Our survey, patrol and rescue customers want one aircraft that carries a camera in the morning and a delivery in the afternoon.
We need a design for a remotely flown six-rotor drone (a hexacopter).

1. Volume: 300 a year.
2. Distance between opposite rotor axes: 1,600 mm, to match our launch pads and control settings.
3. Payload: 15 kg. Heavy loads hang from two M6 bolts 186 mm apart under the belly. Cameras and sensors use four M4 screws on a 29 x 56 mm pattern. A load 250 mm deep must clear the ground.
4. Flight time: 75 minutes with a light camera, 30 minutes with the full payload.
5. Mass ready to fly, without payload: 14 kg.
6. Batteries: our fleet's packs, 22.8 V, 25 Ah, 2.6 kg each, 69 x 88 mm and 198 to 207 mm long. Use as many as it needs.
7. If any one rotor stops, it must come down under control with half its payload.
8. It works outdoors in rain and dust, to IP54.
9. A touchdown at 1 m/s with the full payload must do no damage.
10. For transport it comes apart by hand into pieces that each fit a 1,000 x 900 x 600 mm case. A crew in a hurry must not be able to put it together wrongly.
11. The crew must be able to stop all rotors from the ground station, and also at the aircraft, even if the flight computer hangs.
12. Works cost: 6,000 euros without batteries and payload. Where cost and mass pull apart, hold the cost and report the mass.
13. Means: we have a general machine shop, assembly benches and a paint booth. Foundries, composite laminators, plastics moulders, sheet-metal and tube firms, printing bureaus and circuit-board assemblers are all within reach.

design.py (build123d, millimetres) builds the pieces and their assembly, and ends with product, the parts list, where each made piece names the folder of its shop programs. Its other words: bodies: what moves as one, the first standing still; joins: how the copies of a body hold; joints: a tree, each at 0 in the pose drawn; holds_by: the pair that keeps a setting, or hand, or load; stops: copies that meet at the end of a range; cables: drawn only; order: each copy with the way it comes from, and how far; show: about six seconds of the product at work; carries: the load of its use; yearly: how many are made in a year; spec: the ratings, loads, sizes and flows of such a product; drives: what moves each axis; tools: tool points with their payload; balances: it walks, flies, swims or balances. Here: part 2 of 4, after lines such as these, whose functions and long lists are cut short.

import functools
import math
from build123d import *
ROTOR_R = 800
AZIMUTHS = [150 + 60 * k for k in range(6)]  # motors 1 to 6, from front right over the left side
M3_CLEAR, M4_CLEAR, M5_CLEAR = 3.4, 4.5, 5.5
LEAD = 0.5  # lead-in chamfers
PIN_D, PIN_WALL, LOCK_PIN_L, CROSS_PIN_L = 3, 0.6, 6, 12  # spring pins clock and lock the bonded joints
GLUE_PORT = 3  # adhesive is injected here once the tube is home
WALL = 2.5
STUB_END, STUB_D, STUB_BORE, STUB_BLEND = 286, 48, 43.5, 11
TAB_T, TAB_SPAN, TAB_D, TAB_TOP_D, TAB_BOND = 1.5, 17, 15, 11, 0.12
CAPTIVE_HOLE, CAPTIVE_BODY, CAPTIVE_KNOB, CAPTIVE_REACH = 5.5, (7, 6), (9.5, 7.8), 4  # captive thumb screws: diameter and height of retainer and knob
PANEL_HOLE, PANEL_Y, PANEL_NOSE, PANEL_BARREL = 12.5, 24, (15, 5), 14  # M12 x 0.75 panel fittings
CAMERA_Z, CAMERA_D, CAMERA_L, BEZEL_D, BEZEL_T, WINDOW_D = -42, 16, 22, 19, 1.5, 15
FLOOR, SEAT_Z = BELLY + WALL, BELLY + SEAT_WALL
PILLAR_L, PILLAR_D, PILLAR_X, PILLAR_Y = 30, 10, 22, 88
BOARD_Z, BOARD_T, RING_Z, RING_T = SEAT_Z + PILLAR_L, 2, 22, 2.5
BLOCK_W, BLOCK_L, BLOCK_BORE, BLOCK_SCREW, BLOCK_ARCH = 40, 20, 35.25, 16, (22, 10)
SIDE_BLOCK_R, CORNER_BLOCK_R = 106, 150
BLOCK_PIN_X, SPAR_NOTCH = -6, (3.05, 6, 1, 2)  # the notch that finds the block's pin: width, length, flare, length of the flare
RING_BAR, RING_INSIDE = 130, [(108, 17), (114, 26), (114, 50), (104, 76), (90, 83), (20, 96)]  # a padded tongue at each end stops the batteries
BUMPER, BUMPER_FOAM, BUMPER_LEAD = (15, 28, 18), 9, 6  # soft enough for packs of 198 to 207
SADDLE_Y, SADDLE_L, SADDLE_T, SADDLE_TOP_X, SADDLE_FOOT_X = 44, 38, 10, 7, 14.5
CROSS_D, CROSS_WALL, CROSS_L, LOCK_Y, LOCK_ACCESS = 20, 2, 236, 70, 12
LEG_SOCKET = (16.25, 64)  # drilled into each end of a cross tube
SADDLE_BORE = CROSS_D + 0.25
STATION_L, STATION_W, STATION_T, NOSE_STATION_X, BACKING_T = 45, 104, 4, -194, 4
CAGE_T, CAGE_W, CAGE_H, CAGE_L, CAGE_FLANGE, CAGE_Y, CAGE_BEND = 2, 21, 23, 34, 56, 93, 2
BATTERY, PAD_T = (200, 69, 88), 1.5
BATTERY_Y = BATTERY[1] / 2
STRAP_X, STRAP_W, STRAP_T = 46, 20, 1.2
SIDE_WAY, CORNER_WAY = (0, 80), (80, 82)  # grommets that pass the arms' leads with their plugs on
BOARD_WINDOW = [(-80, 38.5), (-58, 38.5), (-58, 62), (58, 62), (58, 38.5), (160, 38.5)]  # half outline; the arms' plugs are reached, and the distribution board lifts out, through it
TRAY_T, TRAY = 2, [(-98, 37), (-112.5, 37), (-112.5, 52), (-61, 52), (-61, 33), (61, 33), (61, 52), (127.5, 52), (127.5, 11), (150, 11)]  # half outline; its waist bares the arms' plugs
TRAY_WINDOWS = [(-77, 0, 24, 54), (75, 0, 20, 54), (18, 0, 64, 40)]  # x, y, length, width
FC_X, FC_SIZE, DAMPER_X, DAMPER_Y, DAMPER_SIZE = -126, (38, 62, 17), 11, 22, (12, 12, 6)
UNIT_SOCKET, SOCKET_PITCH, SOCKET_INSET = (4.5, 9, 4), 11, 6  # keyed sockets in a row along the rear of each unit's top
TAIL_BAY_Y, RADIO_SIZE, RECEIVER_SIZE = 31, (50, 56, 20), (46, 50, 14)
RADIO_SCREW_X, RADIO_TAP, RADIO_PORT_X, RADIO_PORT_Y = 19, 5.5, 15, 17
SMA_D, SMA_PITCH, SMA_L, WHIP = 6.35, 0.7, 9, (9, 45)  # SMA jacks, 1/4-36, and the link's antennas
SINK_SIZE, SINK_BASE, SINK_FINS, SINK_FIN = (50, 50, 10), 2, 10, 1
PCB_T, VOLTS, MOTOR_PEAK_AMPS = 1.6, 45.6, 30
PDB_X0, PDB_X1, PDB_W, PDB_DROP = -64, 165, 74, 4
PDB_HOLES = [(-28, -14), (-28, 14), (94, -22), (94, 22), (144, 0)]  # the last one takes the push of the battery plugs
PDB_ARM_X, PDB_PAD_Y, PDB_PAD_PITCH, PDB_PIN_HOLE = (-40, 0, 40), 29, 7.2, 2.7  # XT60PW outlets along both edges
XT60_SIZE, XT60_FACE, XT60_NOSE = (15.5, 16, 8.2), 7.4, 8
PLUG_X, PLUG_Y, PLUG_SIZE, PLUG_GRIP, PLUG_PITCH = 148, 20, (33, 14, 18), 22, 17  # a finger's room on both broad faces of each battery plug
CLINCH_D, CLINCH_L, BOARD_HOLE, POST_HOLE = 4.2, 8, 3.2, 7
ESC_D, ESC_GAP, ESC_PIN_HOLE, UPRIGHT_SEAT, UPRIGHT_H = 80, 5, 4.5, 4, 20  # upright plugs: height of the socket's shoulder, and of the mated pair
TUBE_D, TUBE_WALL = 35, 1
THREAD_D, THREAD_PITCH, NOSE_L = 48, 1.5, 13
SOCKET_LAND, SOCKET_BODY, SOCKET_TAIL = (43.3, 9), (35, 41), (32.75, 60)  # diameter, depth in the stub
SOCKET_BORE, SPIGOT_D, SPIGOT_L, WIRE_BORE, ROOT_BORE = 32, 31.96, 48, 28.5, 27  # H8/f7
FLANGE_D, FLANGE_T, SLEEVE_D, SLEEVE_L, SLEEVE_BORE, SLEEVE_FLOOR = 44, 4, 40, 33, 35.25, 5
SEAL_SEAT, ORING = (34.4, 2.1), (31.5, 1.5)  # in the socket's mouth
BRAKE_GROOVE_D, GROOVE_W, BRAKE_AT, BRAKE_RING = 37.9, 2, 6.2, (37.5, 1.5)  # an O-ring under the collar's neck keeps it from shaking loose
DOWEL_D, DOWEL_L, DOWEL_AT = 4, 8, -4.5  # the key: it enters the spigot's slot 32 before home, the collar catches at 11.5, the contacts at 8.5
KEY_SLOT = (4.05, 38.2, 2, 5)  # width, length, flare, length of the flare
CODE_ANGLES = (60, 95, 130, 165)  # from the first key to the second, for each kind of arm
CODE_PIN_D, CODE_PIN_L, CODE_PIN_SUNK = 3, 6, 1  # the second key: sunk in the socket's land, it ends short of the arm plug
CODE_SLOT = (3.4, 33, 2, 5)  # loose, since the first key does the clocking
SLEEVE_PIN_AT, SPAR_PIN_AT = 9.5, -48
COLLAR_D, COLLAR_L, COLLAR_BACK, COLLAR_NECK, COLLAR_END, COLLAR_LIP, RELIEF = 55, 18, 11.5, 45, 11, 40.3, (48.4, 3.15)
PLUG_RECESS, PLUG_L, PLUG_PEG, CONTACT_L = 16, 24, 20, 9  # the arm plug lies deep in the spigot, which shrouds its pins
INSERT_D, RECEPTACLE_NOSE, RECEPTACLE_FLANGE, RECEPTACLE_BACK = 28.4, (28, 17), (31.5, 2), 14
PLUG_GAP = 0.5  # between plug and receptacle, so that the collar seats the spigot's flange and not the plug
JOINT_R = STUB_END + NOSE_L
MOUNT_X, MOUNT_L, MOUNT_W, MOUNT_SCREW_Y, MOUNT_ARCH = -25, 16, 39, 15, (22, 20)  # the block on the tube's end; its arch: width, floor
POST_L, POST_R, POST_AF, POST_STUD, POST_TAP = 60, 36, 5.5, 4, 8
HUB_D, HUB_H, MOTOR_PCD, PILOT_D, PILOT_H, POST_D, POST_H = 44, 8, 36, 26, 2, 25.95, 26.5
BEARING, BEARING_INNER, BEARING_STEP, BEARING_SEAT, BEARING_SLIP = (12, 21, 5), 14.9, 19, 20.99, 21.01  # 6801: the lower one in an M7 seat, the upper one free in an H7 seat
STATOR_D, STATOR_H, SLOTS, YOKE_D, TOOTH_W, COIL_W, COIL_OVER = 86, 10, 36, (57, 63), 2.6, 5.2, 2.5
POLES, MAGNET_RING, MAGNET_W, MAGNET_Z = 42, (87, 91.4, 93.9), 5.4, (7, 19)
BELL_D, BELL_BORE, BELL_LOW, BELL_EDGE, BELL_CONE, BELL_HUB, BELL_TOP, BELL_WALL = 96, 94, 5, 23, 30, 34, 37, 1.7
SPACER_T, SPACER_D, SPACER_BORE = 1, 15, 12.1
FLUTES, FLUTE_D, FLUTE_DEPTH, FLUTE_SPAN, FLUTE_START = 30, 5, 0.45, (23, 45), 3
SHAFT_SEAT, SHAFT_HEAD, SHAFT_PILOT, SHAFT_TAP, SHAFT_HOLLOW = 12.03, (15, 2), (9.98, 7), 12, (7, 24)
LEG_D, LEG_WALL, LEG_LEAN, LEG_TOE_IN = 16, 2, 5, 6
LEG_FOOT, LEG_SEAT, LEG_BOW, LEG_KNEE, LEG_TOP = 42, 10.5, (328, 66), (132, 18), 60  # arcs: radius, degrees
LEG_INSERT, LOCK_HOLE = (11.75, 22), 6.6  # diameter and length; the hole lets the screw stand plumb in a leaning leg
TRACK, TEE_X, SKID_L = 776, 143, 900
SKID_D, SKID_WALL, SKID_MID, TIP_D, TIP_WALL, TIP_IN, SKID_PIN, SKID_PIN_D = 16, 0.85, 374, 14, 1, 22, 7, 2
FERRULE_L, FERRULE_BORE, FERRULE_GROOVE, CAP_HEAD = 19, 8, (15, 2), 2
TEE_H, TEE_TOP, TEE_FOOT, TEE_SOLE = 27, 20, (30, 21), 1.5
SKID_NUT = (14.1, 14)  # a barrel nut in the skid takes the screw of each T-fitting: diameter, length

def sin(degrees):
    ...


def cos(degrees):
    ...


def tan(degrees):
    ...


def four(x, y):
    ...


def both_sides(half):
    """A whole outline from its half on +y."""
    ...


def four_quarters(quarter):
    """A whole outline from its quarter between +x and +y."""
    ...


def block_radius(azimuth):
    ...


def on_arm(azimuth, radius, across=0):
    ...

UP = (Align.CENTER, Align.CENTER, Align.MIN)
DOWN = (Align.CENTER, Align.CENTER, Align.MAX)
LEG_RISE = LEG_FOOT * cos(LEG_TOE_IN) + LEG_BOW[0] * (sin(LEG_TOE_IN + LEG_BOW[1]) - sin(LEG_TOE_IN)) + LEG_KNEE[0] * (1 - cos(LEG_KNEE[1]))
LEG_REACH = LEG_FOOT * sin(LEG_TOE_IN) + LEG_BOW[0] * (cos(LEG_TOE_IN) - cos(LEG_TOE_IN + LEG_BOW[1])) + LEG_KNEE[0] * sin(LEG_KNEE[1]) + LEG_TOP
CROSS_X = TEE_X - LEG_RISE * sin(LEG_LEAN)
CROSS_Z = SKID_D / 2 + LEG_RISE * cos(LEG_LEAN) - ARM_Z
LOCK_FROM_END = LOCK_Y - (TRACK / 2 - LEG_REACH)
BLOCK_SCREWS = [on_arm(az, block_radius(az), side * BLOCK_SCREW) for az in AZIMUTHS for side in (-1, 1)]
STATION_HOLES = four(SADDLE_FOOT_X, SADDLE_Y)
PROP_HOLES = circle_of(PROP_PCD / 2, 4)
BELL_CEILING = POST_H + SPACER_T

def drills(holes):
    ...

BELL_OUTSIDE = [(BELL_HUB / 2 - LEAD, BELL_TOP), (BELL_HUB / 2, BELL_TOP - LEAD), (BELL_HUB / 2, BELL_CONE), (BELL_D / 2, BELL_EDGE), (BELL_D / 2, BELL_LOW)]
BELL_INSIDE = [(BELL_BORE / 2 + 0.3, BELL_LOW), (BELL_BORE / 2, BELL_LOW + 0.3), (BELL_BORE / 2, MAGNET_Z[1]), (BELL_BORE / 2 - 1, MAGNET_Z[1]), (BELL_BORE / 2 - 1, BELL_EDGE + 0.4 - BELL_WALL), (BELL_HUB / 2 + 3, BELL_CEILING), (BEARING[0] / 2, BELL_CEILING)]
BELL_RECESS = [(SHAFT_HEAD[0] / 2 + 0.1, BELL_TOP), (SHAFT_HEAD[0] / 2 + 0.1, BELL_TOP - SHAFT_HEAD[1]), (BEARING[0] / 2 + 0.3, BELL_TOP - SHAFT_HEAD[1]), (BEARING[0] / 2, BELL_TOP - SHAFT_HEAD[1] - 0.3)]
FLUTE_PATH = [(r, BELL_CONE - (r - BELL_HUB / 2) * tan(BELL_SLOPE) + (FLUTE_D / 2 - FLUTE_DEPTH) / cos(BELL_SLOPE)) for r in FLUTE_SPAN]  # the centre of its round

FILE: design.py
def make_bell():
    """The rotor's closed, fluted bell. With its magnets and shaft in, it is balanced to G2.5 by putty behind the magnet ring"""
    start, end = (Vector(r, 0, z) for r, z in FLUTE_PATH)
    with BuildPart() as flute:
        with BuildSketch(Plane((start + end) / 2, x_dir=end - start, z_dir=(0, -1, 0))):
            SlotCenterToCenter((end - start).length, FLUTE_D)
            split(bisect_by=Plane.XZ, keep=Keep.BOTTOM)
        revolve(axis=Axis(start, end - start))
    with BuildPart() as bell:
        with BuildSketch(Plane.XZ):
            Polygon(*BELL_INSIDE, *reversed(BELL_RECESS), *BELL_OUTSIDE, align=None)
        revolve(axis=Axis.Z)
        with PolarLocations(0, FLUTES, FLUTE_START):
            add(flute.part, mode=Mode.SUBTRACT)
        with Locations(*((x, y, BELL_TOP) for x, y in PROP_HOLES)):
            Cylinder(3 / 2, BELL_TOP - BELL_EDGE, align=DOWN, mode=Mode.SUBTRACT)
    return bell.part


SHAFT_END, SHAFT_TIP, SHAFT_NECK = 0.5 - PILOT_H, BELL_TOP + SHAFT_PILOT[1], BELL_TOP - SHAFT_HEAD[1]
SHAFT_JOURNAL = [(BEARING[0] / 2 - LEAD, SHAFT_END), (BEARING[0] / 2, SHAFT_END + LEAD), (BEARING[0] / 2, BELL_CEILING), (SHAFT_SEAT / 2, BELL_CEILING + LEAD), (SHAFT_SEAT / 2, SHAFT_NECK), (SHAFT_HEAD[0] / 2, SHAFT_NECK)]
SHAFT_NOSE = [(SHAFT_PILOT[0] / 2 - LEAD, SHAFT_TIP), (SHAFT_PILOT[0] / 2, SHAFT_TIP - LEAD), (SHAFT_PILOT[0] / 2, BELL_TOP), (SHAFT_HEAD[0] / 2, BELL_TOP)]
SHAFT_DRILL = SHAFT_TAP + 3
SHAFT_HOLLOW_TIP = SHAFT_TIP - SHAFT_HOLLOW[1] - SHAFT_HOLLOW[0] / 2 / tan(59)


def make_shaft():
    """Its head pulls the aircraft up through the bearings; its nose centres the propeller"""
    with BuildPart() as shaft:
        with BuildSketch(Plane.XZ):
            hole = [(0, SHAFT_END + SHAFT_DRILL + 2.1 / tan(59)), (2.1, SHAFT_END + SHAFT_DRILL), (2.1, SHAFT_END + SHAFT_TAP), (2.5, SHAFT_END + SHAFT_TAP), (2.5, SHAFT_END)]
            hollow = [(SHAFT_HOLLOW[0] / 2, SHAFT_TIP), (SHAFT_HOLLOW[0] / 2, SHAFT_TIP - SHAFT_HOLLOW[1]), (0, SHAFT_HOLLOW_TIP)]
            Polygon(*SHAFT_JOURNAL, *reversed(SHAFT_NOSE), *hollow, *hole, align=None)
        revolve(axis=Axis.Z)
    return shaft.part


SLEEVE_SPAN = (BEARING[2] - PILOT_H, POST_H - BEARING[2])


def make_bearing_sleeve():
    """Between the inner rings, so that the retainer screw clamps solid metal and not the balls"""
    return tube(SPACER_D, (SPACER_D - SPACER_BORE) / 2, SLEEVE_SPAN[1] - SLEEVE_SPAN[0])


def make_stator():
    """Laminated core on its spoked carrier"""
    with BuildPart() as stator:
        with BuildSketch():
            Circle(STATOR_D / 2)
            Circle(STATOR_D / 2 - 1, mode=Mode.SUBTRACT)
            with PolarLocations(STATOR_D / 2, SLOTS, 180 / SLOTS):
                Rectangle(4, 1.6, mode=Mode.SUBTRACT)
            with PolarLocations((YOKE_D[1] + STATOR_D) / 4 - 0.5, SLOTS):
                Rectangle((STATOR_D - YOKE_D[1]) / 2, TOOTH_W)
            Circle(YOKE_D[1] / 2)
            Circle(YOKE_D[0] / 2, mode=Mode.SUBTRACT)
            with PolarLocations(YOKE_D[0] / 4 + 1, 6, 30):
                Rectangle(YOKE_D[0] / 2, 3)
            Circle(PILOT_D / 2 + 2)
            Circle(PILOT_D / 2, mode=Mode.SUBTRACT)
        extrude(amount=STATOR_H)
    return stator.part


COIL_SPAN = (YOKE_D[1] / 2 + 0.5, STATOR_D / 2 - 1.4)


def make_winding():
    """A coil on each tooth, linked under the core"""
    with BuildPart() as coil:
        with BuildSketch(Plane.YZ.offset(COIL_SPAN[0])):
            with Locations((0, STATOR_H / 2)):
                RectangleRounded(COIL_W, STATOR_H + 2 * COIL_OVER, 2)
                Rectangle(TOOTH_W, STATOR_H, mode=Mode.SUBTRACT)
        extrude(amount=COIL_SPAN[1] - COIL_SPAN[0])
    with BuildPart() as winding:
        with BuildSketch(Plane.XY.offset(-1.6)):
            Circle(COIL_SPAN[0] + 1.5)
            Circle(COIL_SPAN[0] - 1, mode=Mode.SUBTRACT)
        extrude(amount=1.2)
        with PolarLocations(0, SLOTS):
            add(coil.part)
    return winding.part


def make_magnet_ring():
    inside, seat, outside = MAGNET_RING
    with BuildPart() as ring:
        with BuildSketch():
            Circle(seat / 2)
            Circle(inside / 2, mode=Mode.SUBTRACT)
            with PolarLocations(inside / 2, POLES):
                Rectangle(2 * (seat - inside), math.pi * inside / POLES - MAGNET_W, mode=Mode.SUBTRACT)
        extrude(amount=MAGNET_Z[1] - MAGNET_Z[0])
        with BuildSketch():
            Circle(outside / 2)
            Circle(seat / 2, mode=Mode.SUBTRACT)
        extrude(amount=MAGNET_Z[1] - MAGNET_Z[0])
    return ring.part


# ================================================================ Arm couplings: z points out along the arm

SOCKET_OUTSIDE = [(SOCKET_TAIL[0] / 2 - LEAD, -SOCKET_TAIL[1]), (SOCKET_TAIL[0] / 2, LEAD - SOCKET_TAIL[1]), (SOCKET_TAIL[0] / 2, -SOCKET_BODY[1]), (SOCKET_BODY[0] / 2, -SOCKET_BODY[1]), (SOCKET_BODY[0] / 2, -SOCKET_LAND[1]),
                  (SOCKET_LAND[0] / 2 - 1, -SOCKET_LAND[1]), (SOCKET_LAND[0] / 2, 1 - SOCKET_LAND[1]), (SOCKET_LAND[0] / 2, 0), (THREAD_D / 2, 0)]
SOCKET_NOSE = [(THREAD_D / 2 - 1, NOSE_L), (THREAD_D / 2, NOSE_L - 1), (THREAD_D / 2, 0)]
CONTACT_Z = NOSE_L - SPIGOT_L + PLUG_RECESS  # the arm plug's face
RECEPTACLE_Z = CONTACT_Z - PLUG_GAP
SOCKET_FLOOR, SEAL_FLOOR = RECEPTACLE_Z - RECEPTACLE_NOSE[1] - RECEPTACLE_FLANGE[1], NOSE_L - SEAL_SEAT[1]
SOCKET_INSIDE = [(SEAL_SEAT[0] / 2 + 0.3, NOSE_L), (SEAL_SEAT[0] / 2, NOSE_L - LEAD), (SEAL_SEAT[0] / 2, SEAL_FLOOR), (SOCKET_BORE / 2 + 0.3, SEAL_FLOOR), (SOCKET_BORE / 2, SEAL_FLOOR - 1),
                 (SOCKET_BORE / 2, SOCKET_FLOOR), (WIRE_BORE / 2, SOCKET_FLOOR), (WIRE_BORE / 2, -SOCKET_TAIL[1])]


def radial_hole(z, turn, diameter, radius, depth):
    """From a radius toward the axis: mouth, direction, diameter, depth."""
    way = Vector(cos(turn), sin(turn), 0)
    return way * radius + Vector(0, 0, z), -way, diameter, depth


def socket_holes(angle):
    """For the two keys, and for the pin through the spar."""
    return [radial_hole(DOWEL_AT, 90, DOWEL_D + 0.05, SOCKET_LAND[0] / 2, 9), radial_hole(DOWEL_AT, 90 + angle, CODE_PIN_D + 0.05, SOCKET_LAND[0] / 2, 9),
            radial_hole(SPAR_PIN_AT, 0, PIN_D, SOCKET_TAIL[0] / 2, 5)]


def arm_socket(angle):
    """Bonded in the stub and pinned in the spar; about the stub's end. Socket and spigot of a clockwise arm are fitted half a turn round; the angle between the two keys keeps out every other kind of arm."""
    with BuildPart() as socket:
        with BuildSketch(Plane.XZ):
            Polygon(*SOCKET_OUTSIDE, *reversed(SOCKET_NOSE[:-1]), *SOCKET_INSIDE, align=None)
        revolve(axis=Axis.Z)
        add(drills(socket_holes(angle)), mode=Mode.SUBTRACT)
    return socket.part


def make_front_right_socket():
    return arm_socket(CODE_ANGLES[0])


def make_front_left_socket():
    return arm_socket(CODE_ANGLES[1])


def make_anticlockwise_socket():
    return arm_socket(CODE_ANGLES[2])


def make_clockwise_socket():
    return arm_socket(CODE_ANGLES[3])


def notch(width, length, flare, lead):
    """A round-ended slot from x = 0, its mouth flared."""
    with BuildSketch() as outline:
        Polygon(*reversed(both_sides([(-1, width / 2 + flare), (0, width / 2 + flare), (lead, width / 2), (length - width / 2, width / 2)])), align=None)
        with Locations((length - width / 2, 0)):
            Circle(width / 2)
    return outline.sketch


PLUG_SHOULDER = PLUG_RECESS + PLUG_L - SPIGOT_L
SPIGOT_PILOT = [(SPIGOT_D / 2 - 0.8, -SPIGOT_L), (SPIGOT_D / 2, 0.8 - SPIGOT_L), (SPIGOT_D / 2, 0), (FLANGE_D / 2, 0), (FLANGE_D / 2, FLANGE_T)]
SPIGOT_SLEEVE = [(SLEEVE_D / 2 - LEAD, SLEEVE_L), (SLEEVE_D / 2, SLEEVE_L - LEAD), (SLEEVE_D / 2, FLANGE_T), (FLANGE_D / 2, FLANGE_T)]
SPIGOT_INSIDE = [(SLEEVE_BORE / 2 + LEAD, SLEEVE_L), (SLEEVE_BORE / 2, SLEEVE_L - LEAD), (SLEEVE_BORE / 2, SLEEVE_FLOOR), (ROOT_BORE / 2, SLEEVE_FLOOR)]
SPIGOT_PLUG_SEAT = [(WIRE_BORE / 2 + 0.3, -SPIGOT_L), (WIRE_BORE / 2, 0.3 - SPIGOT_L), (WIRE_BORE / 2, PLUG_SHOULDER), (ROOT_BORE / 2, PLUG_SHOULDER)]


def sleeve_hole():
    return radial_hole(SLEEVE_PIN_AT, 90, PIN_D, SLEEVE_D / 2, 5)


def arm_spigot(angle):
    """The arm's root; about the face that meets the socket. Its wide slot takes the socket's first key, and clocks the arm plug; its narrow one takes the second key."""
    way = (cos(90 + angle), sin(90 + angle), 0)
    with BuildPart() as spigot:
        with BuildSketch(Plane.XZ):
            Polygon(*SPIGOT_PILOT, *reversed(SPIGOT_SLEEVE[:-1]), *SPIGOT_INSIDE, *reversed(SPIGOT_PLUG_SEAT), align=None)
            with Locations((BRAKE_GROOVE_D / 2, BRAKE_AT)):
                Rectangle(2, GROOVE_W, align=(Align.MIN, Align.CENTER), mode=Mode.SUBTRACT)
        revolve(axis=Axis.Z)
        extrude(Plane((0, 0, -SPIGOT_L), x_dir=(0, 0, 1), z_dir=(0, 1, 0)) * notch(*KEY_SLOT), amount=SPIGOT_D, dir=(0, 1, 0), mode=Mode.SUBTRACT)
        extrude(Plane((0, 0, -SPIGOT_L), x_dir=(0, 0, 1), z_dir=way) * notch(*CODE_SLOT), amount=SPIGOT_D, dir=way, mode=Mode.SUBTRACT)
        add(drills([sleeve_hole()]), mode=Mode.SUBTRACT)
    return spigot.part


def make_front_right_spigot():
    return arm_spigot(CODE_ANGLES[0])


def make_front_left_spigot():
    return arm_spigot(CODE_ANGLES[1])


def make_anticlockwise_spigot():
    return arm_spigot(CODE_ANGLES[2])


def make_clockwise_spigot():
    return arm_spigot(CODE_ANGLES[3])


COLLAR_FACE = COLLAR_L - COLLAR_BACK
COLLAR_OUTSIDE = [(COLLAR_NECK / 2 - LEAD, COLLAR_END), (COLLAR_NECK / 2, COLLAR_END - LEAD), (COLLAR_NECK / 2, COLLAR_FACE), (COLLAR_D / 2 - 0.8, COLLAR_FACE), (COLLAR_D / 2, COLLAR_FACE - 0.8), (COLLAR_D / 2, 0.8 - COLLAR_BACK), (COLLAR_D / 2 - 0.8, -COLLAR_BACK)]


COLLAR_NECK_BORE = [(COLLAR_LIP / 2 + 0.4, FLANGE_T), (COLLAR_LIP / 2, FLANGE_T + 0.8)]  # led in over the O-ring


def make_collar():
    """Its lip draws the spigot's flange onto the socket; about the same face."""
    with BuildPart() as collar:
        with BuildSketch(Plane.XZ):
            relief = [(THREAD_D / 2, FLANGE_T - RELIEF[1]), (RELIEF[0] / 2, FLANGE_T - RELIEF[1]), (RELIEF[0] / 2, FLANGE_T)]
            inside = [(THREAD_D / 2 + 0.3, -COLLAR_BACK), (THREAD_D / 2, 0.3 - COLLAR_BACK), *relief, *COLLAR_NECK_BORE, (COLLAR_LIP / 2, COLLAR_END)]
            Polygon(*COLLAR_OUTSIDE, *inside, align=None)
        revolve(axis=Axis.Z)
    return collar.part


def tube(diameter, wall, length):
    with BuildPart() as cut:
        with BuildSketch():
            Circle(diameter / 2)
            Circle(diameter / 2 - wall, mode=Mode.SUBTRACT)
        extrude(amount=length)
    return cut.part


ARM_TUBE_L = ROTOR_R + MOUNT_X + MOUNT_L / 2 - JOINT_R - SLEEVE_FLOOR
SPAR_END = STUB_END - SOCKET_BODY[1]
SIDE_SPAR_L, CORNER_SPAR_L = (SPAR_END - radius + BLOCK_L / 2 for radius in (SIDE_BLOCK_R, CORNER_BLOCK_R))


def arm_tube_holes():
    """Right through for the spigot's pin, and from below for the motor block's. Drilled in one jig, they set the rotor's axis upright."""
    return [radial_hole(SLEEVE_PIN_AT - SLEEVE_FLOOR, 90, PIN_D, TUBE_D / 2, TUBE_D + 2), radial_hole(ARM_TUBE_L - MOUNT_L / 2, 0, PIN_D, TUBE_D / 2, 4)]


def make_arm_tube():
    with BuildPart() as arm:
        add(tube(TUBE_D, TUBE_WALL, ARM_TUBE_L))
        add(drills(arm_tube_holes()), mode=Mode.SUBTRACT)
    return arm.part


def spar_hole(length):
    return radial_hole(length + SOCKET_BODY[1] + SPAR_PIN_AT, 0, PIN_D, TUBE_D / 2, TUBE_D + 2)


def spar(length):
    """Notched on top for the root block's pin, and drilled right through for the socket's."""
    with BuildPart() as cut:
        add(tube(TUBE_D, TUBE_WALL, length))
        extrude(Plane((0, 0, 0), x_dir=(0, 0, 1), z_dir=(-1, 0, 0)) * notch(*SPAR_NOTCH), amount=TUBE_D, dir=(-1, 0, 0), mode=Mode.SUBTRACT)
        add(drills([spar_hole(length)]), mode=Mode.SUBTRACT)
    return cut.part


def make_side_spar():
    return spar(SIDE_SPAR_L)


def make_corner_spar():
    return spar(CORNER_SPAR_L)


# ================================================================ Skeleton

BOARD_TOP = BOARD_Z + BOARD_T
BLOCK_TAP, BLOCK_DRILL = 9, 10.5


def tapped_hole(diameter, core, thread, depth):
    """A blind tapped hole down from z = 0, with the drill's point."""
    with BuildPart() as hole:
        with BuildSketch(Plane.XZ):
            Polygon((0, 0), (0, -depth - core / 2 / tan(70)), (core / 2, -depth), (core / 2, -thread), (diameter / 2, -thread), (diameter / 2, 0), align=None)
        revolve(axis=Axis.Z)
    return hole.part


def make_root_block():
    """Holds a spar between centre board and top ring; the bore lies along x."""
    with BuildPart() as block:
        with BuildSketch(Plane.YZ):
            with Locations((0, BOARD_TOP)):
                Rectangle(BLOCK_W, RING_Z - BOARD_TOP, align=(Align.CENTER, Align.MIN))
                RectangleRounded(BLOCK_ARCH[0], 2 * BLOCK_ARCH[1], 5, mode=Mode.SUBTRACT)
            Circle(BLOCK_BORE / 2, mode=Mode.SUBTRACT)
        extrude(amount=BLOCK_L / 2, both=True)
        chamfer(block.faces().sort_by(Axis.X)[-1].inner_wires()[0].edges(), LEAD)
        with Locations(Plane.XY.offset(RING_Z), Plane((0, 0, BOARD_TOP), x_dir=(1, 0, 0), z_dir=(0, 0, -1))):
            with GridLocations(0, 2 * BLOCK_SCREW, 1, 2):
                add(tapped_hole(3, 2.5, BLOCK_TAP, BLOCK_DRILL), mode=Mode.SUBTRACT)
        for x, diameter in ((BLOCK_PIN_X, PIN_D), (0, GLUE_PORT)):
            with Locations((x, 0, 0)):
                Cylinder(diameter / 2, RING_Z, align=UP, mode=Mode.SUBTRACT)
    return block.part


SADDLE_TOP_TAP, SADDLE_FOOT_TAP = (7.2, 8.5), (10.5, 12.5)  # thread, drill


def make_saddle():
    """Stands between floor and centre board; about the cross tube, which lies along y. The hole in its top takes the adhesive and, on the left, a pin."""
    top, foot = BOARD_Z - CROSS_Z, SEAT_Z - CROSS_Z
    with BuildPart() as saddle:
        with BuildSketch(Plane.XZ):
            with Locations((0, foot)):
                Rectangle(SADDLE_L, top - foot, align=(Align.CENTER, Align.MIN))
            Circle(SADDLE_BORE / 2, mode=Mode.SUBTRACT)
        extrude(amount=SADDLE_T / 2, both=True)
        chamfer(saddle.faces().sort_by(Axis.Y)[0].inner_wires()[0].edges(), LEAD)
        Cylinder(PIN_D / 2, top, align=UP, mode=Mode.SUBTRACT)
        with Locations((0, 0, top)), GridLocations(2 * SADDLE_TOP_X, 0, 2, 1):
            add(tapped_hole(4, 3.3, *SADDLE_TOP_TAP), mode=Mode.SUBTRACT)
        with Locations(Plane((0, 0, foot), x_dir=(1, 0, 0), z_dir=(0, 0, -1))), GridLocations(2 * SADDLE_FOOT_X, 0, 2, 1):
            add(tapped_hole(4, 3.3, *SADDLE_FOOT_TAP), mode=Mode.SUBTRACT)
    return saddle.part


def make_cross_tube():
    """The socket for a left and a right leg, along y; drilled below for their lock screws, and above for the pin that lines these up with the bungs."""
    with BuildPart() as cross:
        with BuildSketch(Plane.XZ):
            Circle(CROSS_D / 2)
            Circle(CROSS_D / 2 - CROSS_WALL, mode=Mode.SUBTRACT)
        extrude(amount=CROSS_L / 2, both=True)
        with GridLocations(0, CROSS_L - LEG_SOCKET[1], 1, 2):
            Cylinder(LEG_SOCKET[0] / 2, LEG_SOCKET[1], rotation=(90, 0, 0), mode=Mode.SUBTRACT)
        with GridLocations(0, 2 * LOCK_Y, 1, 2):
            Cylinder(M5_CLEAR / 2, CROSS_D, align=DOWN, mode=Mode.SUBTRACT)
        with Locations((0, -SADDLE_Y, 0)):
            Cylinder(PIN_D / 2, CROSS_D, align=UP, mode=Mode.SUBTRACT)
    return cross.part


BLOCK_CORNERS = [on_arm(30, CORNER_BLOCK_R + BLOCK_L / 2, -BLOCK_W / 2), on_arm(30, CORNER_BLOCK_R + BLOCK_L / 2, BLOCK_W / 2), (BLOCK_W / 2 + 2, SIDE_BLOCK_R + BLOCK_L / 2)]
SADDLE_SCREWS, TIE_SCREWS = ([(end * (CROSS_X + SADDLE_TOP_X), y) for y in (-SADDLE_Y, SADDLE_Y)] for end in (-1, 1))
TRAY_SCREWS = [*four(CROSS_X - SADDLE_TOP_X, SADDLE_Y), *TIE_SCREWS]
SADDLES = four(CROSS_X, SADDLE_Y)
CABLE_WAYS = [SIDE_WAY, (SIDE_WAY[0], -SIDE_WAY[1]), *four(*CORNER_WAY)]
DAMPERS = [(FC_X + x, y) for x, y in four(DAMPER_X, DAMPER_Y)]
STRAP_Y = BATTERY_Y + BATTERY[1] / 2


def make_centre_board():
    with BuildPart() as board:
        with BuildSketch() as plan:
            Polygon(*four_quarters(BLOCK_CORNERS), align=None)
            Polygon(*reversed(both_sides(BOARD_WINDOW)), align=None, mode=Mode.SUBTRACT)
            fillet(plan.vertices(), 5)
            with Locations(*four(STRAP_X, STRAP_Y + STRAP_T / 2)):
                SlotOverall(STRAP_W + 2, 3, mode=Mode.SUBTRACT)
            for spots, diameter in ((BLOCK_SCREWS + SADDLES, M3_CLEAR), (SADDLE_SCREWS + TRAY_SCREWS + four(PILLAR_X, PILLAR_Y), M4_CLEAR), (CABLE_WAYS, BOARD_GROMMET_HOLE)):
                with Locations(*spots):
                    Circle(diameter / 2, mode=Mode.SUBTRACT)
        extrude(amount=BOARD_T)
    return board.part


def tray_sketch(length):
    with BuildSketch() as plan:
        Polygon(*reversed(both_sides(TRAY)), align=None)
        Rectangle(length, BOARD_WINDOW[2][1] * 2, mode=Mode.INTERSECT)
        fillet(plan.vertices(), 3)
        for x, y, *size in TRAY_WINDOWS:
            with Locations((x, y)):
                RectangleRounded(*size, 6, mode=Mode.SUBTRACT)
    return plan.sketch


def make_battery_tray():
    """Carries the packs above and the distribution board below, and ties the centre board's window shut. Six screws free it from above, and it tilts out through the top ring."""
    with BuildPart() as tray:
        extrude(tray_sketch(2 * PDB_X1), amount=TRAY_T)
        for spots, diameter in ((TRAY_SCREWS, M4_CLEAR), ([spot for spot in SADDLES if spot[0] > 0], M3_CLEAR), (PDB_HOLES, CLINCH_D)):
            with Locations(*spots):
                Cylinder(diameter / 2, 3 * TRAY_T, mode=Mode.SUBTRACT)
    return tray.part


def make_top_ring():
    """Takes the arms' bending as a hoop round the batteries."""
    with BuildPart() as ring:
        with BuildSketch() as plan:
            Polygon(*four_quarters([(RING_BAR, PDB_W / 2 + 3), *BLOCK_CORNERS]), align=None)
            Polygon(*four_quarters(RING_INSIDE), align=None, mode=Mode.SUBTRACT)
            fillet(plan.vertices(), 3)
            with Locations(*BLOCK_SCREWS, *(on_arm(azimuth, block_radius(azimuth)) for azimuth in AZIMUTHS)):
                Circle(M3_CLEAR / 2, mode=Mode.SUBTRACT)
            with Locations(*TIE_SCREWS, *SADDLES):
                Circle(M4_CLEAR / 2, mode=Mode.SUBTRACT)  # for the key, the syringe and the punch
        extrude(amount=RING_T)
    return ring.part


def make_battery_pad():
    with BuildPart() as pad:
        extrude(tray_sketch(BATTERY[0] - 6), amount=PAD_T)
    return pad.part


def make_distribution_board():
    """Its parts hang below it, so it is drawn from its own underside and fitted turned over."""
    with BuildPart() as board:
        with BuildSketch():
            with Locations(((PDB_X0 + PDB_X1) / 2, 0)):
                Rectangle(PDB_X1 - PDB_X0, PDB_W)
            with Locations(*PDB_HOLES):
                Circle(BOARD_HOLE / 2, mode=Mode.SUBTRACT)
            with Locations(*((x, 0) for x in PDB_ARM_X)), GridLocations(PDB_PAD_PITCH, 2 * PDB_PAD_Y, 2, 2):
                Circle(PDB_PIN_HOLE / 2, mode=Mode.SUBTRACT)
            with Locations((PLUG_X, PLUG_Y), (PLUG_X, -PLUG_Y)), GridLocations(PLUG_PITCH, 0, 2, 1):
                Circle(POST_HOLE / 2, mode=Mode.SUBTRACT)
        extrude(amount=PCB_T)
    return board.part


# ================================================================ Payload stations

STATION_WINDOW, PAYLOAD_PATTERN = (17, 84), (14.5, 28)  # four M4 for the payload


def station_sketch(screw_hole):
    with BuildSketch() as plan:
        RectangleRounded(STATION_L, STATION_W, 5)
        RectangleRounded(*STATION_WINDOW, 5, mode=Mode.SUBTRACT)
        with Locations(*STATION_HOLES):
            Circle(screw_hole / 2, mode=Mode.SUBTRACT)
    return plan.sketch


def make_station_plate():
    with BuildPart() as plate:
        extrude(station_sketch(M4_CLEAR), amount=STATION_T)
        with Locations(*four(*PAYLOAD_PATTERN)):
            Cylinder(4 / 2, 3 * STATION_T, mode=Mode.SUBTRACT)
    return plate.part


def make_backing_plate():
    """Inside the nose, for the station's screws"""
    with BuildPart() as plate:
        extrude(station_sketch(4), amount=BACKING_T)
    return plate.part


CAGE_WINDOW, CAGE_HOLE, CAGE_SCREW_Y = (26, 11, 3.2), 6.5, PILLAR_Y - CAGE_Y  # the window's corners take a cutter


def make_payload_bracket():
    """An open stirrup under the belly, one of a pair; +y is outboard."""
    half, middle = (CAGE_W - CAGE_T) / 2, CAGE_T / 2
    with BuildPart() as bracket:
        with BuildSketch(Plane.XZ):
            with BuildLine():
                FilletPolyline((-CAGE_FLANGE / 2, -middle), (-half, -middle), (-half, middle - CAGE_H), (half, middle - CAGE_H), (half, -middle), (CAGE_FLANGE / 2, -middle), radius=CAGE_BEND + middle)
                offset(amount=middle, side=Side.BOTH, closed=True)
            make_face()
            Rectangle(CAGE_FLANGE, 3 * CAGE_H, mode=Mode.INTERSECT)
            with GridLocations(CAGE_FLANGE - 2, 0, 2, 1):
                Rectangle(2, CAGE_T, align=(Align.CENTER, Align.MAX))
        extrude(amount=CAGE_L / 2, both=True)
        with BuildSketch(Plane.YZ):
            with Locations((0, -CAGE_H / 2)):
                RectangleRounded(*CAGE_WINDOW)
        extrude(amount=CAGE_W, both=True, mode=Mode.SUBTRACT)
        with Locations((0, 0, -CAGE_H)):
            Cylinder(CAGE_HOLE / 2, 3 * CAGE_T, mode=Mode.SUBTRACT)
        with Locations((PILLAR_X, CAGE_SCREW_Y), (-PILLAR_X, CAGE_SCREW_Y)):
            Cylinder(M4_CLEAR / 2, 3 * CAGE_T, mode=Mode.SUBTRACT)
    return bracket.part


# ================================================================ Landing gear


def make_leg():
    """In the xz plane, from the skid's axis; it bulges toward -x and bends over toward +x."""
    with BuildPart() as leg:
        with BuildLine(Plane.XZ) as path:
            Line((LEG_SEAT * sin(LEG_TOE_IN), LEG_SEAT * cos(LEG_TOE_IN)), (LEG_FOOT * sin(LEG_TOE_IN), LEG_FOOT * cos(LEG_TOE_IN)))
            angle, at = LEG_TOE_IN, (LEG_FOOT * sin(LEG_TOE_IN), LEG_FOOT * cos(LEG_TOE_IN))
            for radius, turn in (LEG_BOW, LEG_KNEE):
                centre = (at[0] + radius * cos(angle), at[1] - radius * sin(angle))
                CenterArc(centre, radius, 180 - angle, -turn)
                angle += turn
                at = (centre[0] - radius * cos(angle), centre[1] + radius * sin(angle))
            Line(at, (LEG_REACH, LEG_RISE))
        with BuildSketch(Plane((LEG_REACH, 0, LEG_RISE), x_dir=(0, 1, 0), z_dir=(1, 0, 0))):
            Circle(LEG_D / 2)
            Circle(LEG_D / 2 - LEG_WALL, mode=Mode.SUBTRACT)
        sweep(path=path.line)
        with Locations((LEG_REACH - LOCK_FROM_END, 0, LEG_RISE)):
            Cylinder(LOCK_HOLE / 2, LEG_D, align=DOWN, mode=Mode.SUBTRACT)
    return leg.part


def make_leg_insert():
    """Bonded in the leg's top, for the lock screw; z runs into the leg"""
    diameter, length = LEG_INSERT
    with BuildPart() as insert:
        Cylinder(diameter / 2, length, align=UP)
        chamfer(insert.edges().sort_by(Axis.Z)[-1], LEAD)
        with Locations((0, 0, LOCK_FROM_END)):
            Cylinder(5 / 2, 2 * diameter, rotation=(0, 90, 0), mode=Mode.SUBTRACT)
    return insert.part


def skid_room():
    """The skid as it passes under a T-fitting."""
    return Solid.make_cylinder(SKID_D / 2 + 0.05, 80, Plane((-40 * cos(LEG_LEAN), 0, 40 * sin(LEG_LEAN)), x_dir=(0, 1, 0), z_dir=(cos(LEG_LEAN), 0, -sin(LEG_LEAN))))


@functools.cache
def tee_outside():
    with BuildPart() as form:
        with BuildSketch(Plane.XY.offset(TEE_SOLE)):
            RectangleRounded(*TEE_FOOT, 8)
        with BuildSketch(Plane.XY.offset(TEE_H)):
            RectangleRounded(TEE_TOP, TEE_TOP - 0.5, TEE_TOP / 2 - 0.5)
        loft(ruled=True)
    return form.part

def make_tee():
    """About the skid's axis, z along the leg; +x points to the skid's end. A screw through its floor, hidden by the leg, ties it to the skid."""
    with BuildPart() as tee:
        add(tee_outside())
        add(skid_room(), mode=Mode.SUBTRACT)
        with Locations((0, 0, LEG_SEAT)):
            Cone(LEG_D / 2 + 0.1, LEG_D / 2 + 0.25, TEE_H - LEG_SEAT, align=UP, mode=Mode.SUBTRACT)
            Cylinder(M4_CLEAR / 2, LEG_SEAT, align=DOWN, mode=Mode.SUBTRACT)
    return tee.part


def skid_nut_hole():
    """It leans as the leg does: mouth, direction, diameter, depth."""
    way = Vector(cos(LEG_LEAN), 0, sin(LEG_LEAN))
    return way * (SKID_NUT[0] / 2 + 0.5), -way, 4, SKID_NUT[0] + 1


def make_skid_nut():
    """Bonded in the skid; z runs toward the skid's middle"""
    with BuildPart() as nut:
        Cylinder(SKID_NUT[0] / 2, SKID_NUT[1])
        chamfer(nut.edges().sort_by(Axis.Z)[-1], LEAD)
        add(drills([skid_nut_hole()]), mode=Mode.SUBTRACT)
    return nut.part


def tee_on_skid(end):
    """end: -1 front, 1 rear."""
    return Pos(end * TEE_X, 0, 0) * Rot(0, -end * LEG_LEAN, 0) * Rot(0, 0, 90 - 90 * end)


def skid_holes():
    """About the middle tube, along x: a hole for each T-fitting's screw, and the cross pin of the front end."""
    seats = [tee_on_skid(end) * Pos(0, 0, LEG_SEAT) for end in (-1, 1)]
    return [*((seat.position, -Plane(seat).z_dir, M4_CLEAR, 6) for seat in seats), (Vector(SKID_PIN - SKID_MID / 2, -SKID_D / 2, 0), Vector(0, 1, 0), SKID_PIN_D, SKID_D + 1)]


def make_skid_tube():
    with BuildPart() as skid:
        with BuildSketch(Plane.YZ):
            Circle(SKID_D / 2)
            Circle(SKID_D / 2 - SKID_WALL, mode=Mode.SUBTRACT)
        extrude(amount=SKID_MID / 2, both=True)
        add(drills(skid_holes()), mode=Mode.SUBTRACT)
    return skid.part


FRONT_TIP_L = (SKID_L - SKID_MID) / 2 - CAP_HEAD + TIP_IN
REAR_TIP_L = (SKID_L - SKID_MID) / 2 - CAP_HEAD - FERRULE_L


def make_front_skid_end():
    with BuildPart() as end:
        add(tube(TIP_D, TIP_WALL, FRONT_TIP_L))
        with Locations((0, 0, TIP_IN - SKID_PIN)):
            Cylinder(SKID_PIN_D / 2, 2 * TIP_D, rotation=(90, 0, 0), mode=Mode.SUBTRACT)
    return end.part


def make_rear_skid_end():
    return tube(TIP_D, TIP_WALL, REAR_TIP_L)


FERRULE_PLUG = TIP_D / 2 - TIP_WALL - 0.125
FERRULE_FRONT = [(TIP_D / 2 - LEAD, -TIP_IN), (TIP_D / 2, LEAD - TIP_IN), (TIP_D / 2, 0), (SKID_D / 2, 0), (SKID_D / 2, FERRULE_L)]
FERRULE_REAR = [(FERRULE_PLUG - LEAD, FERRULE_L + TIP_IN), (FERRULE_PLUG, FERRULE_L + TIP_IN - LEAD), (FERRULE_PLUG, FERRULE_L), (SKID_D / 2, FERRULE_L)]
FERRULE_RINGS = (FERRULE_L / 2 - 3.5, FERRULE_L / 2 + 3.5)


def make_ferrule():
    with BuildPart() as ferrule:
        with BuildSketch(Plane.XZ):
            Polygon(*FERRULE_FRONT, *reversed(FERRULE_REAR[:-1]), (FERRULE_BORE / 2, FERRULE_L + TIP_IN), (FERRULE_BORE / 2, -TIP_IN), align=None)
            with Locations(*((FERRULE_GROOVE[0] / 2, z) for z in FERRULE_RINGS)):
                Rectangle(2, FERRULE_GROOVE[1], align=(Align.MIN, Align.CENTER), mode=Mode.SUBTRACT)
        revolve(axis=Axis.Z)
    return ferrule.part


# ================================================================ Bought parts


def make_screw(d, length, head, height, key, button=False):
    with BuildPart() as screw:
        Cylinder(head / 2, height, align=UP)
        fillet(screw.edges().group_by(Axis.Z)[-1], 0.8 * height if button else 0.1 * d)
        Cylinder(d / 2, length, align=DOWN)
        with BuildSketch(Plane.XY.offset(height)):
            RegularPolygon(key / 2, 6, major_radius=False)
        extrude(amount=-0.55 * height, mode=Mode.SUBTRACT)
    return screw.part


def make_countersunk_screw(d, length, head, key):
    """About the top of its head."""
    with BuildPart() as screw:
        Cone(d / 2, head / 2, (head - d) / 2, align=DOWN)
        Cylinder(d / 2, length, align=DOWN)
        with BuildSketch():
            RegularPolygon(key / 2, 6, major_radius=False)
        extrude(amount=-0.45 * d, mode=Mode.SUBTRACT)
    return screw.part


def make_latch_retainer():
    """Clinched in the tab; its spring, which draws the loosened screw back, stays undrawn."""
    with BuildPart() as retainer:
        Cylinder(CAPTIVE_BODY[0] / 2, CAPTIVE_BODY[1], align=UP)
        Cylinder(CAPTIVE_HOLE / 2, TAB_T, align=DOWN)
        Cylinder(M3_CLEAR / 2, 2 * CAPTIVE_BODY[1], mode=Mode.SUBTRACT)
    return retainer.part


def make_thumb_screw():
    """Captive on its retainer, which its knob covers; about the tab's outer face."""
    (knob, height), (body, seat) = CAPTIVE_KNOB, CAPTIVE_BODY
    with BuildPart() as screw:
        with Locations((0, 0, LEAD)):
            Cylinder(knob / 2, height, align=UP)
        chamfer(screw.edges().sort_by(Axis.Z)[-1], LEAD)
        with Locations((0, 0, height / 2)), PolarLocations(knob / 2, 24, 7.5):
            Cylinder(0.3, height, align=UP, mode=Mode.SUBTRACT)  # knurl
        with Locations((0, 0, seat)):
            Cylinder(body / 2 + 0.1, seat, align=DOWN, mode=Mode.SUBTRACT)
            Cylinder(3 / 2, seat + TAB_T + CAPTIVE_REACH, align=DOWN)
    return screw.part


def make_ring(outside, bore, height):
    return tube(outside, (outside - bore) / 2, height)


def make_insert(thread, body, neck, flange, length, depth):
    """Put in from behind the wall, so that the screw draws its flange against it; closed, so that no water passes. About its nose."""
    with BuildPart() as insert:
        Cylinder(body / 2, length, align=DOWN)
        with Locations((0, 0, -neck)):
            Cylinder(flange / 2, 1, align=DOWN)
        Cylinder(thread / 2, depth, align=DOWN, mode=Mode.SUBTRACT)
    return insert.part


def make_pin(diameter, length):
    with BuildPart() as pin:
        Cylinder(diameter / 2, length, align=UP)
        chamfer(pin.edges().filter_by(GeomType.CIRCLE), min(diameter, length) / 10)
    return pin.part


def make_outer_ring():
    bore, outside, width = BEARING
    with BuildPart() as ring:
        add(make_ring(outside, 18, width))
        with Locations((0, 0, 0.3)):
            add(make_ring(18, BEARING_INNER + 0.1, width - 0.6))
    return ring.part


def make_o_ring(bore, cord):
    with BuildPart() as ring:
        Torus((bore + cord) / 2, cord / 2)
    return ring.part


def make_standoff(length, stud, depth):
    """Hexagon, M3; its stud points down from z = 0."""
    with BuildPart() as standoff:
        with BuildSketch():
            RegularPolygon(POST_AF / 2, 6, major_radius=False)
        extrude(amount=length)
        Cylinder(3 / 2, stud, align=DOWN)
        with Locations((0, 0, length)):
            Cylinder(3 / 2, depth, align=DOWN, mode=Mode.SUBTRACT)
    return standoff.part


def make_bumper():
    """Foam, slit for the ring's tongue; its nose at x = 0, bevelled to lead the packs in."""
    with BuildPart() as bumper:
        Box(*BUMPER, align=(Align.MIN, Align.CENTER, Align.CENTER))
        chamfer(bumper.edges().filter_by(Axis.Y).group_by(Axis.X)[0].sort_by(Axis.Z)[-1], BUMPER_LEAD)
        with Locations((BUMPER_FOAM, 0, 0)):
            Box(*BUMPER[:2], RING_T, align=(Align.MIN, Align.CENTER, Align.CENTER), mode=Mode.SUBTRACT)
    return bumper.part


def make_case(size, corner=3):
    with BuildPart() as case:
        with BuildSketch():
            RectangleRounded(size[0], size[1], corner)
        extrude(amount=size[2])
        chamfer(case.edges().group_by(Axis.Z)[-1], min(1, size[2] / 5))
    return case.part


def unit_sockets(size, count):
    """Where the plugs bottom, in a row along the rear of a unit's top."""
    return [Vector(size[0] / 2 - SOCKET_INSET, (n - (count - 1) / 2) * SOCKET_PITCH, size[2] - UNIT_SOCKET[2]) for n in range(count)]


def make_unit(size, sockets):
    with BuildPart() as unit:
        add(make_case(size))
        with Locations(*unit_sockets(size, sockets)):
            Box(*UNIT_SOCKET, align=UP, mode=Mode.SUBTRACT)
    return unit.part


def make_radio():
    """Cooled through its sole, which also carries two tapped holes and the antenna jacks."""
    with BuildPart() as radio:
        add(make_unit(RADIO_SIZE, 4))
        with GridLocations(2 * RADIO_SCREW_X, 0, 2, 1):
            Cylinder(3 / 2, RADIO_TAP, align=UP, mode=Mode.SUBTRACT)
        with Locations((0, RADIO_PORT_Y)), GridLocations(2 * RADIO_PORT_X, 0, 2, 1):
            Cylinder(SMA_D / 2, SMA_L, align=DOWN)
    return radio.part


def make_whip():
    with BuildPart() as whip:
        Cylinder(WHIP[0] / 2, WHIP[1], align=DOWN)
        fillet(whip.edges().sort_by(Axis.Z)[0], WHIP[0] / 3)
        Cylinder(SMA_D / 2, SMA_L - 1, align=DOWN, mode=Mode.SUBTRACT)
    return whip.part


def make_heat_sink():
    """Its fins run fore and aft."""
    length, width, height = SINK_SIZE
    with BuildPart() as sink:
        Box(length, width, SINK_BASE, align=DOWN)
        with GridLocations(0, (width - SINK_FIN) / (SINK_FINS - 1), 1, SINK_FINS):
            Box(length, SINK_FIN, height, align=DOWN)
    return sink.part


def make_battery():
    with BuildPart() as pack:
        Box(*BATTERY, align=UP)
        fillet(pack.edges(), 4)
    return pack.part


def make_strap():
    """Round both packs and the centre board, from the board's underside."""
    height = BOARD_T + TRAY_T + PAD_T + BATTERY[2]
    with BuildPart() as strap:
        for grow, mode in ((STRAP_T, Mode.ADD), (0, Mode.SUBTRACT)):
            with BuildSketch(Plane.YZ) as loop:
                with Locations((0, height / 2)):
                    Rectangle(2 * (STRAP_Y + grow), height + 2 * grow)
                fillet(loop.vertices().group_by(Axis.Y)[-1], 4 + grow)
            extrude(amount=STRAP_W / 2, both=True, mode=mode)
    return strap.part


def make_battery_socket():
    with BuildPart() as socket:
        add(make_case(PLUG_SIZE))
        with Locations((0, 0, PLUG_SIZE[2])), GridLocations(PLUG_PITCH, 0, 2, 1):
            Cylinder(4, 12, align=DOWN, mode=Mode.SUBTRACT)
        with GridLocations(PLUG_PITCH, 0, 2, 1):
            Cylinder(POST_HOLE / 2 - 0.15, PCB_T + 1.5, align=DOWN)  # solder posts
    return socket.part


def make_battery_plug():
    with BuildPart() as plug:
        add(make_case((*PLUG_SIZE[:2], PLUG_GRIP)))
        with GridLocations(PLUG_PITCH, 0, 2, 1):
            Cylinder(4, 11, align=DOWN)
    return plug.part


def xt60_nose():
    """The keyed nose, along +y; two of its corners are bevelled."""
    width, _, height = XT60_SIZE
    with BuildPart() as nose:
        with BuildSketch(Plane.XZ.offset(-XT60_FACE)) as section:
            with Locations((0, height / 2)):
                Rectangle(width - 2, height - 2)
            chamfer(section.vertices().group_by(Axis.X)[-1], 2)
        extrude(amount=-XT60_NOSE)
    return nose.part


def make_arm_outlet():
    """About the middle of its pins, on the board's face."""
    with BuildPart() as outlet:
        with Locations((0, XT60_FACE, 0)):
            Box(XT60_SIZE[0], XT60_FACE + 2, XT60_SIZE[2], align=(Align.CENTER, Align.MAX, Align.MIN))
        add(xt60_nose())
        with GridLocations(PDB_PAD_PITCH, 0, 2, 1):
            Cylinder(PDB_PIN_HOLE / 2 - 0.1, PCB_T + 1, align=DOWN)
    return outlet.part


def make_lead_plug():
    with BuildPart() as plug:
        with Locations((0, XT60_FACE, XT60_SIZE[2] / 2)):
            Box(*XT60_SIZE[:2], XT60_SIZE[2] - 0.4, align=(Align.CENTER, Align.MIN, Align.CENTER))
        add(xt60_nose(), mode=Mode.SUBTRACT)
    return plug.part


def upright_size(ways):
    return XT60_SIZE[0] + (ways - 2) * PDB_PAD_PITCH, XT60_SIZE[2]


def upright_nose(ways):
    """Keyed by two bevelled corners."""
    with BuildPart() as nose:
        with BuildSketch(Plane.XY.offset(UPRIGHT_SEAT)) as section:
            Rectangle(*(size - 2 for size in upright_size(ways)))
            chamfer(section.vertices().group_by(Axis.X)[-1], 2)
        extrude(amount=XT60_NOSE)
    return nose.part


def make_upright_socket(ways):
    """On the controller's face, its pins along x."""
    with BuildPart() as socket:
        Box(*upright_size(ways), UPRIGHT_SEAT, align=UP)
        add(upright_nose(ways))
        with GridLocations(PDB_PAD_PITCH, 0, ways, 1):
            Cylinder(ESC_PIN_HOLE / 2 - 0.1, PCB_T + 1, align=DOWN)
    return socket.part


def make_upright_plug(ways):
    with BuildPart() as plug:
        with Locations((0, 0, UPRIGHT_SEAT)):
            Box(*upright_size(ways), UPRIGHT_H - UPRIGHT_SEAT, align=UP)
        add(upright_nose(ways), mode=Mode.SUBTRACT)
    return plug.part


ARM_CONTACTS = [((0, 6), 4), ((0, -6), 4), ((-8, 0), 1.5), ((-7, 4), 1.5), ((-7, -4), 1.5)]  # place, diameter: supply, then throttle, telemetry and signal ground


def make_arm_receptacle():
    """Behind its mating face at z = 0. Its nose enters the spigot, its flange stops on the socket's floor, and its keyway takes the spar's pin."""
    (nose, reach), (flange, thickness) = RECEPTACLE_NOSE, RECEPTACLE_FLANGE
    with BuildPart() as half:
        Cylinder(nose / 2, reach, align=DOWN)
        chamfer(half.edges().sort_by(Axis.Z)[-1], 2 * LEAD)
        with Locations((0, 0, -reach)):
            Cylinder(flange / 2, thickness, align=DOWN)
        with BuildSketch(Plane.XY.offset(-reach - thickness)):
            Circle(INSERT_D / 2)
            with Locations((TUBE_D / 2 - LOCK_PIN_L - 0.2, 0)):
                Rectangle(LOCK_PIN_L, PIN_D + 0.05, align=(Align.MIN, Align.CENTER), mode=Mode.SUBTRACT)
        extrude(amount=-RECEPTACLE_BACK)
        for spot, diameter in ARM_CONTACTS:
            with Locations(spot):
                Cylinder(diameter / 2, CONTACT_L, align=DOWN, mode=Mode.SUBTRACT)
    return half.part


def make_arm_plug():
    """Its peg lies in the end of the spigot's slot; a groove lets the socket's key pass."""
    with BuildPart() as half:
        Cylinder(INSERT_D / 2, PLUG_L, align=UP)
        with Locations((0, INSERT_D / 2, 0)):
            Box(DOWEL_D + 0.4, 2, PLUG_PEG - DOWEL_D / 2 - 1, align=UP, mode=Mode.SUBTRACT)
        with Locations(Plane((0, 0, PLUG_PEG), z_dir=(0, 1, 0))):
            Cylinder(KEY_SLOT[0] / 2 - 0.05, SPIGOT_D / 2 - 0.3, align=UP)
        for spot, diameter in ARM_CONTACTS:
            with Locations(spot):
                Cylinder(diameter / 2, CONTACT_L, align=DOWN)
    return half.part


def make_camera():
    with BuildPart() as camera:
        Cylinder(CAMERA_D / 2, CAMERA_L, align=DOWN)
        Cylinder(BEZEL_D / 2, BEZEL_T, align=UP)
        Cylinder(WINDOW_D / 2, BEZEL_T, align=UP, mode=Mode.SUBTRACT)
    return camera.part


def make_panel_socket():
    """With an M12 x 0.75 barrel, from the panel's face."""
    nose, height = PANEL_NOSE
    with BuildPart() as socket:
        Cylinder(nose / 2, height, align=UP)
        Cylinder(12 / 2, PANEL_BARREL, align=DOWN)
        with Locations((0, 0, 1)):
            Cylinder(4.5, height, align=UP, mode=Mode.SUBTRACT)
            with PolarLocations(3.2, 9):
                Cylinder(0.35, 3, align=UP)
            with PolarLocations(1.1, 3):
                Cylinder(0.35, 3, align=UP)
    return socket.part


def make_socket_cap():
    """Stretched over the socket's nose."""
    nose, height = PANEL_NOSE
    with BuildPart() as cap:
        with Locations((0, 0, 1)):
            Cylinder(nose / 2 + 1, height, align=UP)
        fillet(cap.edges().sort_by(Axis.Z)[-1], 0.8)
        Cylinder(nose / 2 - 0.15, height, align=UP, mode=Mode.SUBTRACT)
    return cap.part


def make_panel_nut():
    with BuildPart() as nut:
        with BuildSketch():
            RegularPolygon(7, 6, major_radius=False)
            Circle(6, mode=Mode.SUBTRACT)
        extrude(amount=-3)
    return nut.part


def make_bung():
    with BuildPart() as bung:
        Cylinder(LOCK_ACCESS / 2 + 1.5, 1.2, align=UP)
        fillet(bung.edges().group_by(Axis.Z)[-1], 0.8)
        Cylinder(LOCK_ACCESS / 2 + 0.15, WALL + 0.2, align=DOWN)
        with Locations((0, 0, -WALL - 0.2)):
            Cone(LOCK_ACCESS / 2 - 0.3, LOCK_ACCESS / 2 + 0.45, 0.8, align=DOWN)  # barb
        Cylinder(LOCK_ACCESS / 2 - 1, 2 * WALL, align=DOWN, mode=Mode.SUBTRACT)
    return bung.part


def make_end_plug():
    with BuildPart() as plug:
        Cylinder(TIP_D / 2, CAP_HEAD, align=UP)
        fillet(plug.edges().group_by(Axis.Z)[-1], 1)
        Cylinder(TIP_D / 2 - TIP_WALL + 0.25, 8, align=DOWN)
        with Locations((0, 0, CAP_HEAD)):
            Cylinder(TIP_D / 2 - 2, 0.8, align=DOWN, mode=Mode.SUBTRACT)
    return plug.part


# ================================================================ Catalogue units

BLIND_RIVET_D = 3  # body diameter
BLIND_RIVET_GRIP = 3.92  # tab and hatch
BLIND_RIVET_HEAD = 6.3  # head diameter
BLIND_RIVET_RIM = 0.45  # thickness of the head's rim, over the sheet
BLIND_RIVET_CROWN = 1.3  # height of the head over the sheet
BLIND_RIVET_SINK = 0.0  # depth of the 120 degree countersink, 0 for a dome head
BLIND_RIVET_BULB = 4.3  # diameter of the set blind end
BLIND_RIVET_MANDREL = 2  # mandrel diameter


def make_blind_rivet_body():
    bore, back = BLIND_RIVET_MANDREL / 2, -BLIND_RIVET_GRIP
    with BuildPart() as body:
        with BuildSketch(Plane.XZ):
            with BuildLine():
                Polyline((BLIND_RIVET_HEAD / 2, BLIND_RIVET_RIM), (BLIND_RIVET_HEAD / 2, 0), (BLIND_RIVET_D / 2, -BLIND_RIVET_SINK), (BLIND_RIVET_D / 2, back))
                Spline((BLIND_RIVET_D / 2, back), (BLIND_RIVET_BULB / 2, back - 0.4 * BLIND_RIVET_D), (0.54 * BLIND_RIVET_D, back - BLIND_RIVET_D), tangents=((1, 0), (-0.2, -1)))  # swollen by the mandrel
                Polyline((0.54 * BLIND_RIVET_D, back - BLIND_RIVET_D), (bore, back - BLIND_RIVET_D), (bore, BLIND_RIVET_CROWN))
                ThreePointArc((bore, BLIND_RIVET_CROWN), (0.32 * BLIND_RIVET_HEAD, BLIND_RIVET_RIM + 0.72 * (BLIND_RIVET_CROWN - BLIND_RIVET_RIM)), (BLIND_RIVET_HEAD / 2, BLIND_RIVET_RIM))
            make_face()
        revolve(axis=Axis.Z)
    return body.part


def make_blind_rivet_mandrel():
    top, tail = 0.3 * BLIND_RIVET_CROWN, -BLIND_RIVET_GRIP - BLIND_RIVET_D
    with BuildPart() as mandrel:
        with Locations((0, 0, (top + tail) / 2)):
            Cylinder(BLIND_RIVET_MANDREL / 2, top - tail)  # broken off inside the head
        with Locations((0, 0, tail - 0.2 * BLIND_RIVET_D)):
            Cylinder(0.46 * BLIND_RIVET_D, 0.4 * BLIND_RIVET_D)
        fillet(mandrel.edges().group_by(Axis.Z)[0], 0.25 * BLIND_RIVET_D)
    return mandrel.part


PANEL_PUSH_BUTTON_BARREL = 12  # barrel thread, major diameter
PANEL_PUSH_BUTTON_HEAD = 14  # head diameter
PANEL_PUSH_BUTTON_HEAD_H = 1.5  # head height
PANEL_PUSH_BUTTON_BUTTON = 9  # button diameter
PANEL_PUSH_BUTTON_RAISE = 0.3  # how far the button stands above the head
PANEL_PUSH_BUTTON_TRAVEL = 1.5  # button travel
PANEL_PUSH_BUTTON_THREAD_L = 12  # threaded length behind the panel's front
PANEL_PUSH_BUTTON_DEPTH = 18  # depth behind the panel's front, without the tabs
PANEL_PUSH_BUTTON_TABS = [[-2.5, 0], [2.5, 0]]  # tabs' places, x and y
PANEL_PUSH_BUTTON_TAB_L = 5  # tab length
PANEL_PUSH_BUTTON_NUT = 14  # nut across flats
PANEL_PUSH_BUTTON_PANEL = 2  # panel thickness for which the nut is drawn
PANEL_PUSH_BUTTON_RING = []  # diameter of the light ring, on lit sizes


def make_panel_push_button_body():
    with BuildPart() as body:
        with Locations((0, 0, PANEL_PUSH_BUTTON_HEAD_H / 2)):
            Cylinder(PANEL_PUSH_BUTTON_HEAD / 2, PANEL_PUSH_BUTTON_HEAD_H)
        chamfer(body.edges().sort_by(Axis.Z)[-1], 0.8)
        with Locations((0, 0, -PANEL_PUSH_BUTTON_THREAD_L / 2)):
            Cylinder(PANEL_PUSH_BUTTON_BARREL / 2, PANEL_PUSH_BUTTON_THREAD_L)
        with Locations((0, 0, -PANEL_PUSH_BUTTON_DEPTH / 2)):
            Cylinder(PANEL_PUSH_BUTTON_BARREL / 2 - 1, PANEL_PUSH_BUTTON_DEPTH)  # plastic switch block
        with Locations(*[(x, y, -PANEL_PUSH_BUTTON_DEPTH - PANEL_PUSH_BUTTON_TAB_L / 2) for x, y in PANEL_PUSH_BUTTON_TABS]):
            Box(0.5, 2.2 if PANEL_PUSH_BUTTON_BARREL < 14 else 2.8, PANEL_PUSH_BUTTON_TAB_L)
        with Locations(*[Location((x, y, -PANEL_PUSH_BUTTON_DEPTH - PANEL_PUSH_BUTTON_TAB_L + 2), (0, 90, 0)) for x, y in PANEL_PUSH_BUTTON_TABS]):
            Cylinder(0.6, 1, mode=Mode.SUBTRACT)
        for ring in PANEL_PUSH_BUTTON_RING:  # light ring round the button
            with Locations((0, 0, PANEL_PUSH_BUTTON_HEAD_H)):
                Cylinder(ring / 2, 0.5, mode=Mode.SUBTRACT)
        with Locations((0, 0, PANEL_PUSH_BUTTON_HEAD_H - 2.6 - PANEL_PUSH_BUTTON_TRAVEL)):
            Cylinder(PANEL_PUSH_BUTTON_BUTTON / 2 + 0.1, 9, align=(Align.CENTER, Align.CENTER, Align.MIN), mode=Mode.SUBTRACT)
    return body.part


def make_panel_push_button_button():
    with BuildPart() as button:
        with Locations((0, 0, PANEL_PUSH_BUTTON_HEAD_H - 2.5)):
            Cylinder(PANEL_PUSH_BUTTON_BUTTON / 2, 2.5 + PANEL_PUSH_BUTTON_RAISE, align=(Align.CENTER, Align.CENTER, Align.MIN))
        fillet(button.edges().sort_by(Axis.Z)[-1], 0.25)
    return button.part


def make_panel_push_button_nut():
    with BuildPart() as nut:
        with BuildSketch(Plane.XY.offset(-PANEL_PUSH_BUTTON_PANEL)):
            RegularPolygon(PANEL_PUSH_BUTTON_NUT / 2, 6, major_radius=False)
            Circle(PANEL_PUSH_BUTTON_BARREL / 2 + 0.04, mode=Mode.SUBTRACT)
        extrude(amount=-3)
    return nut.part
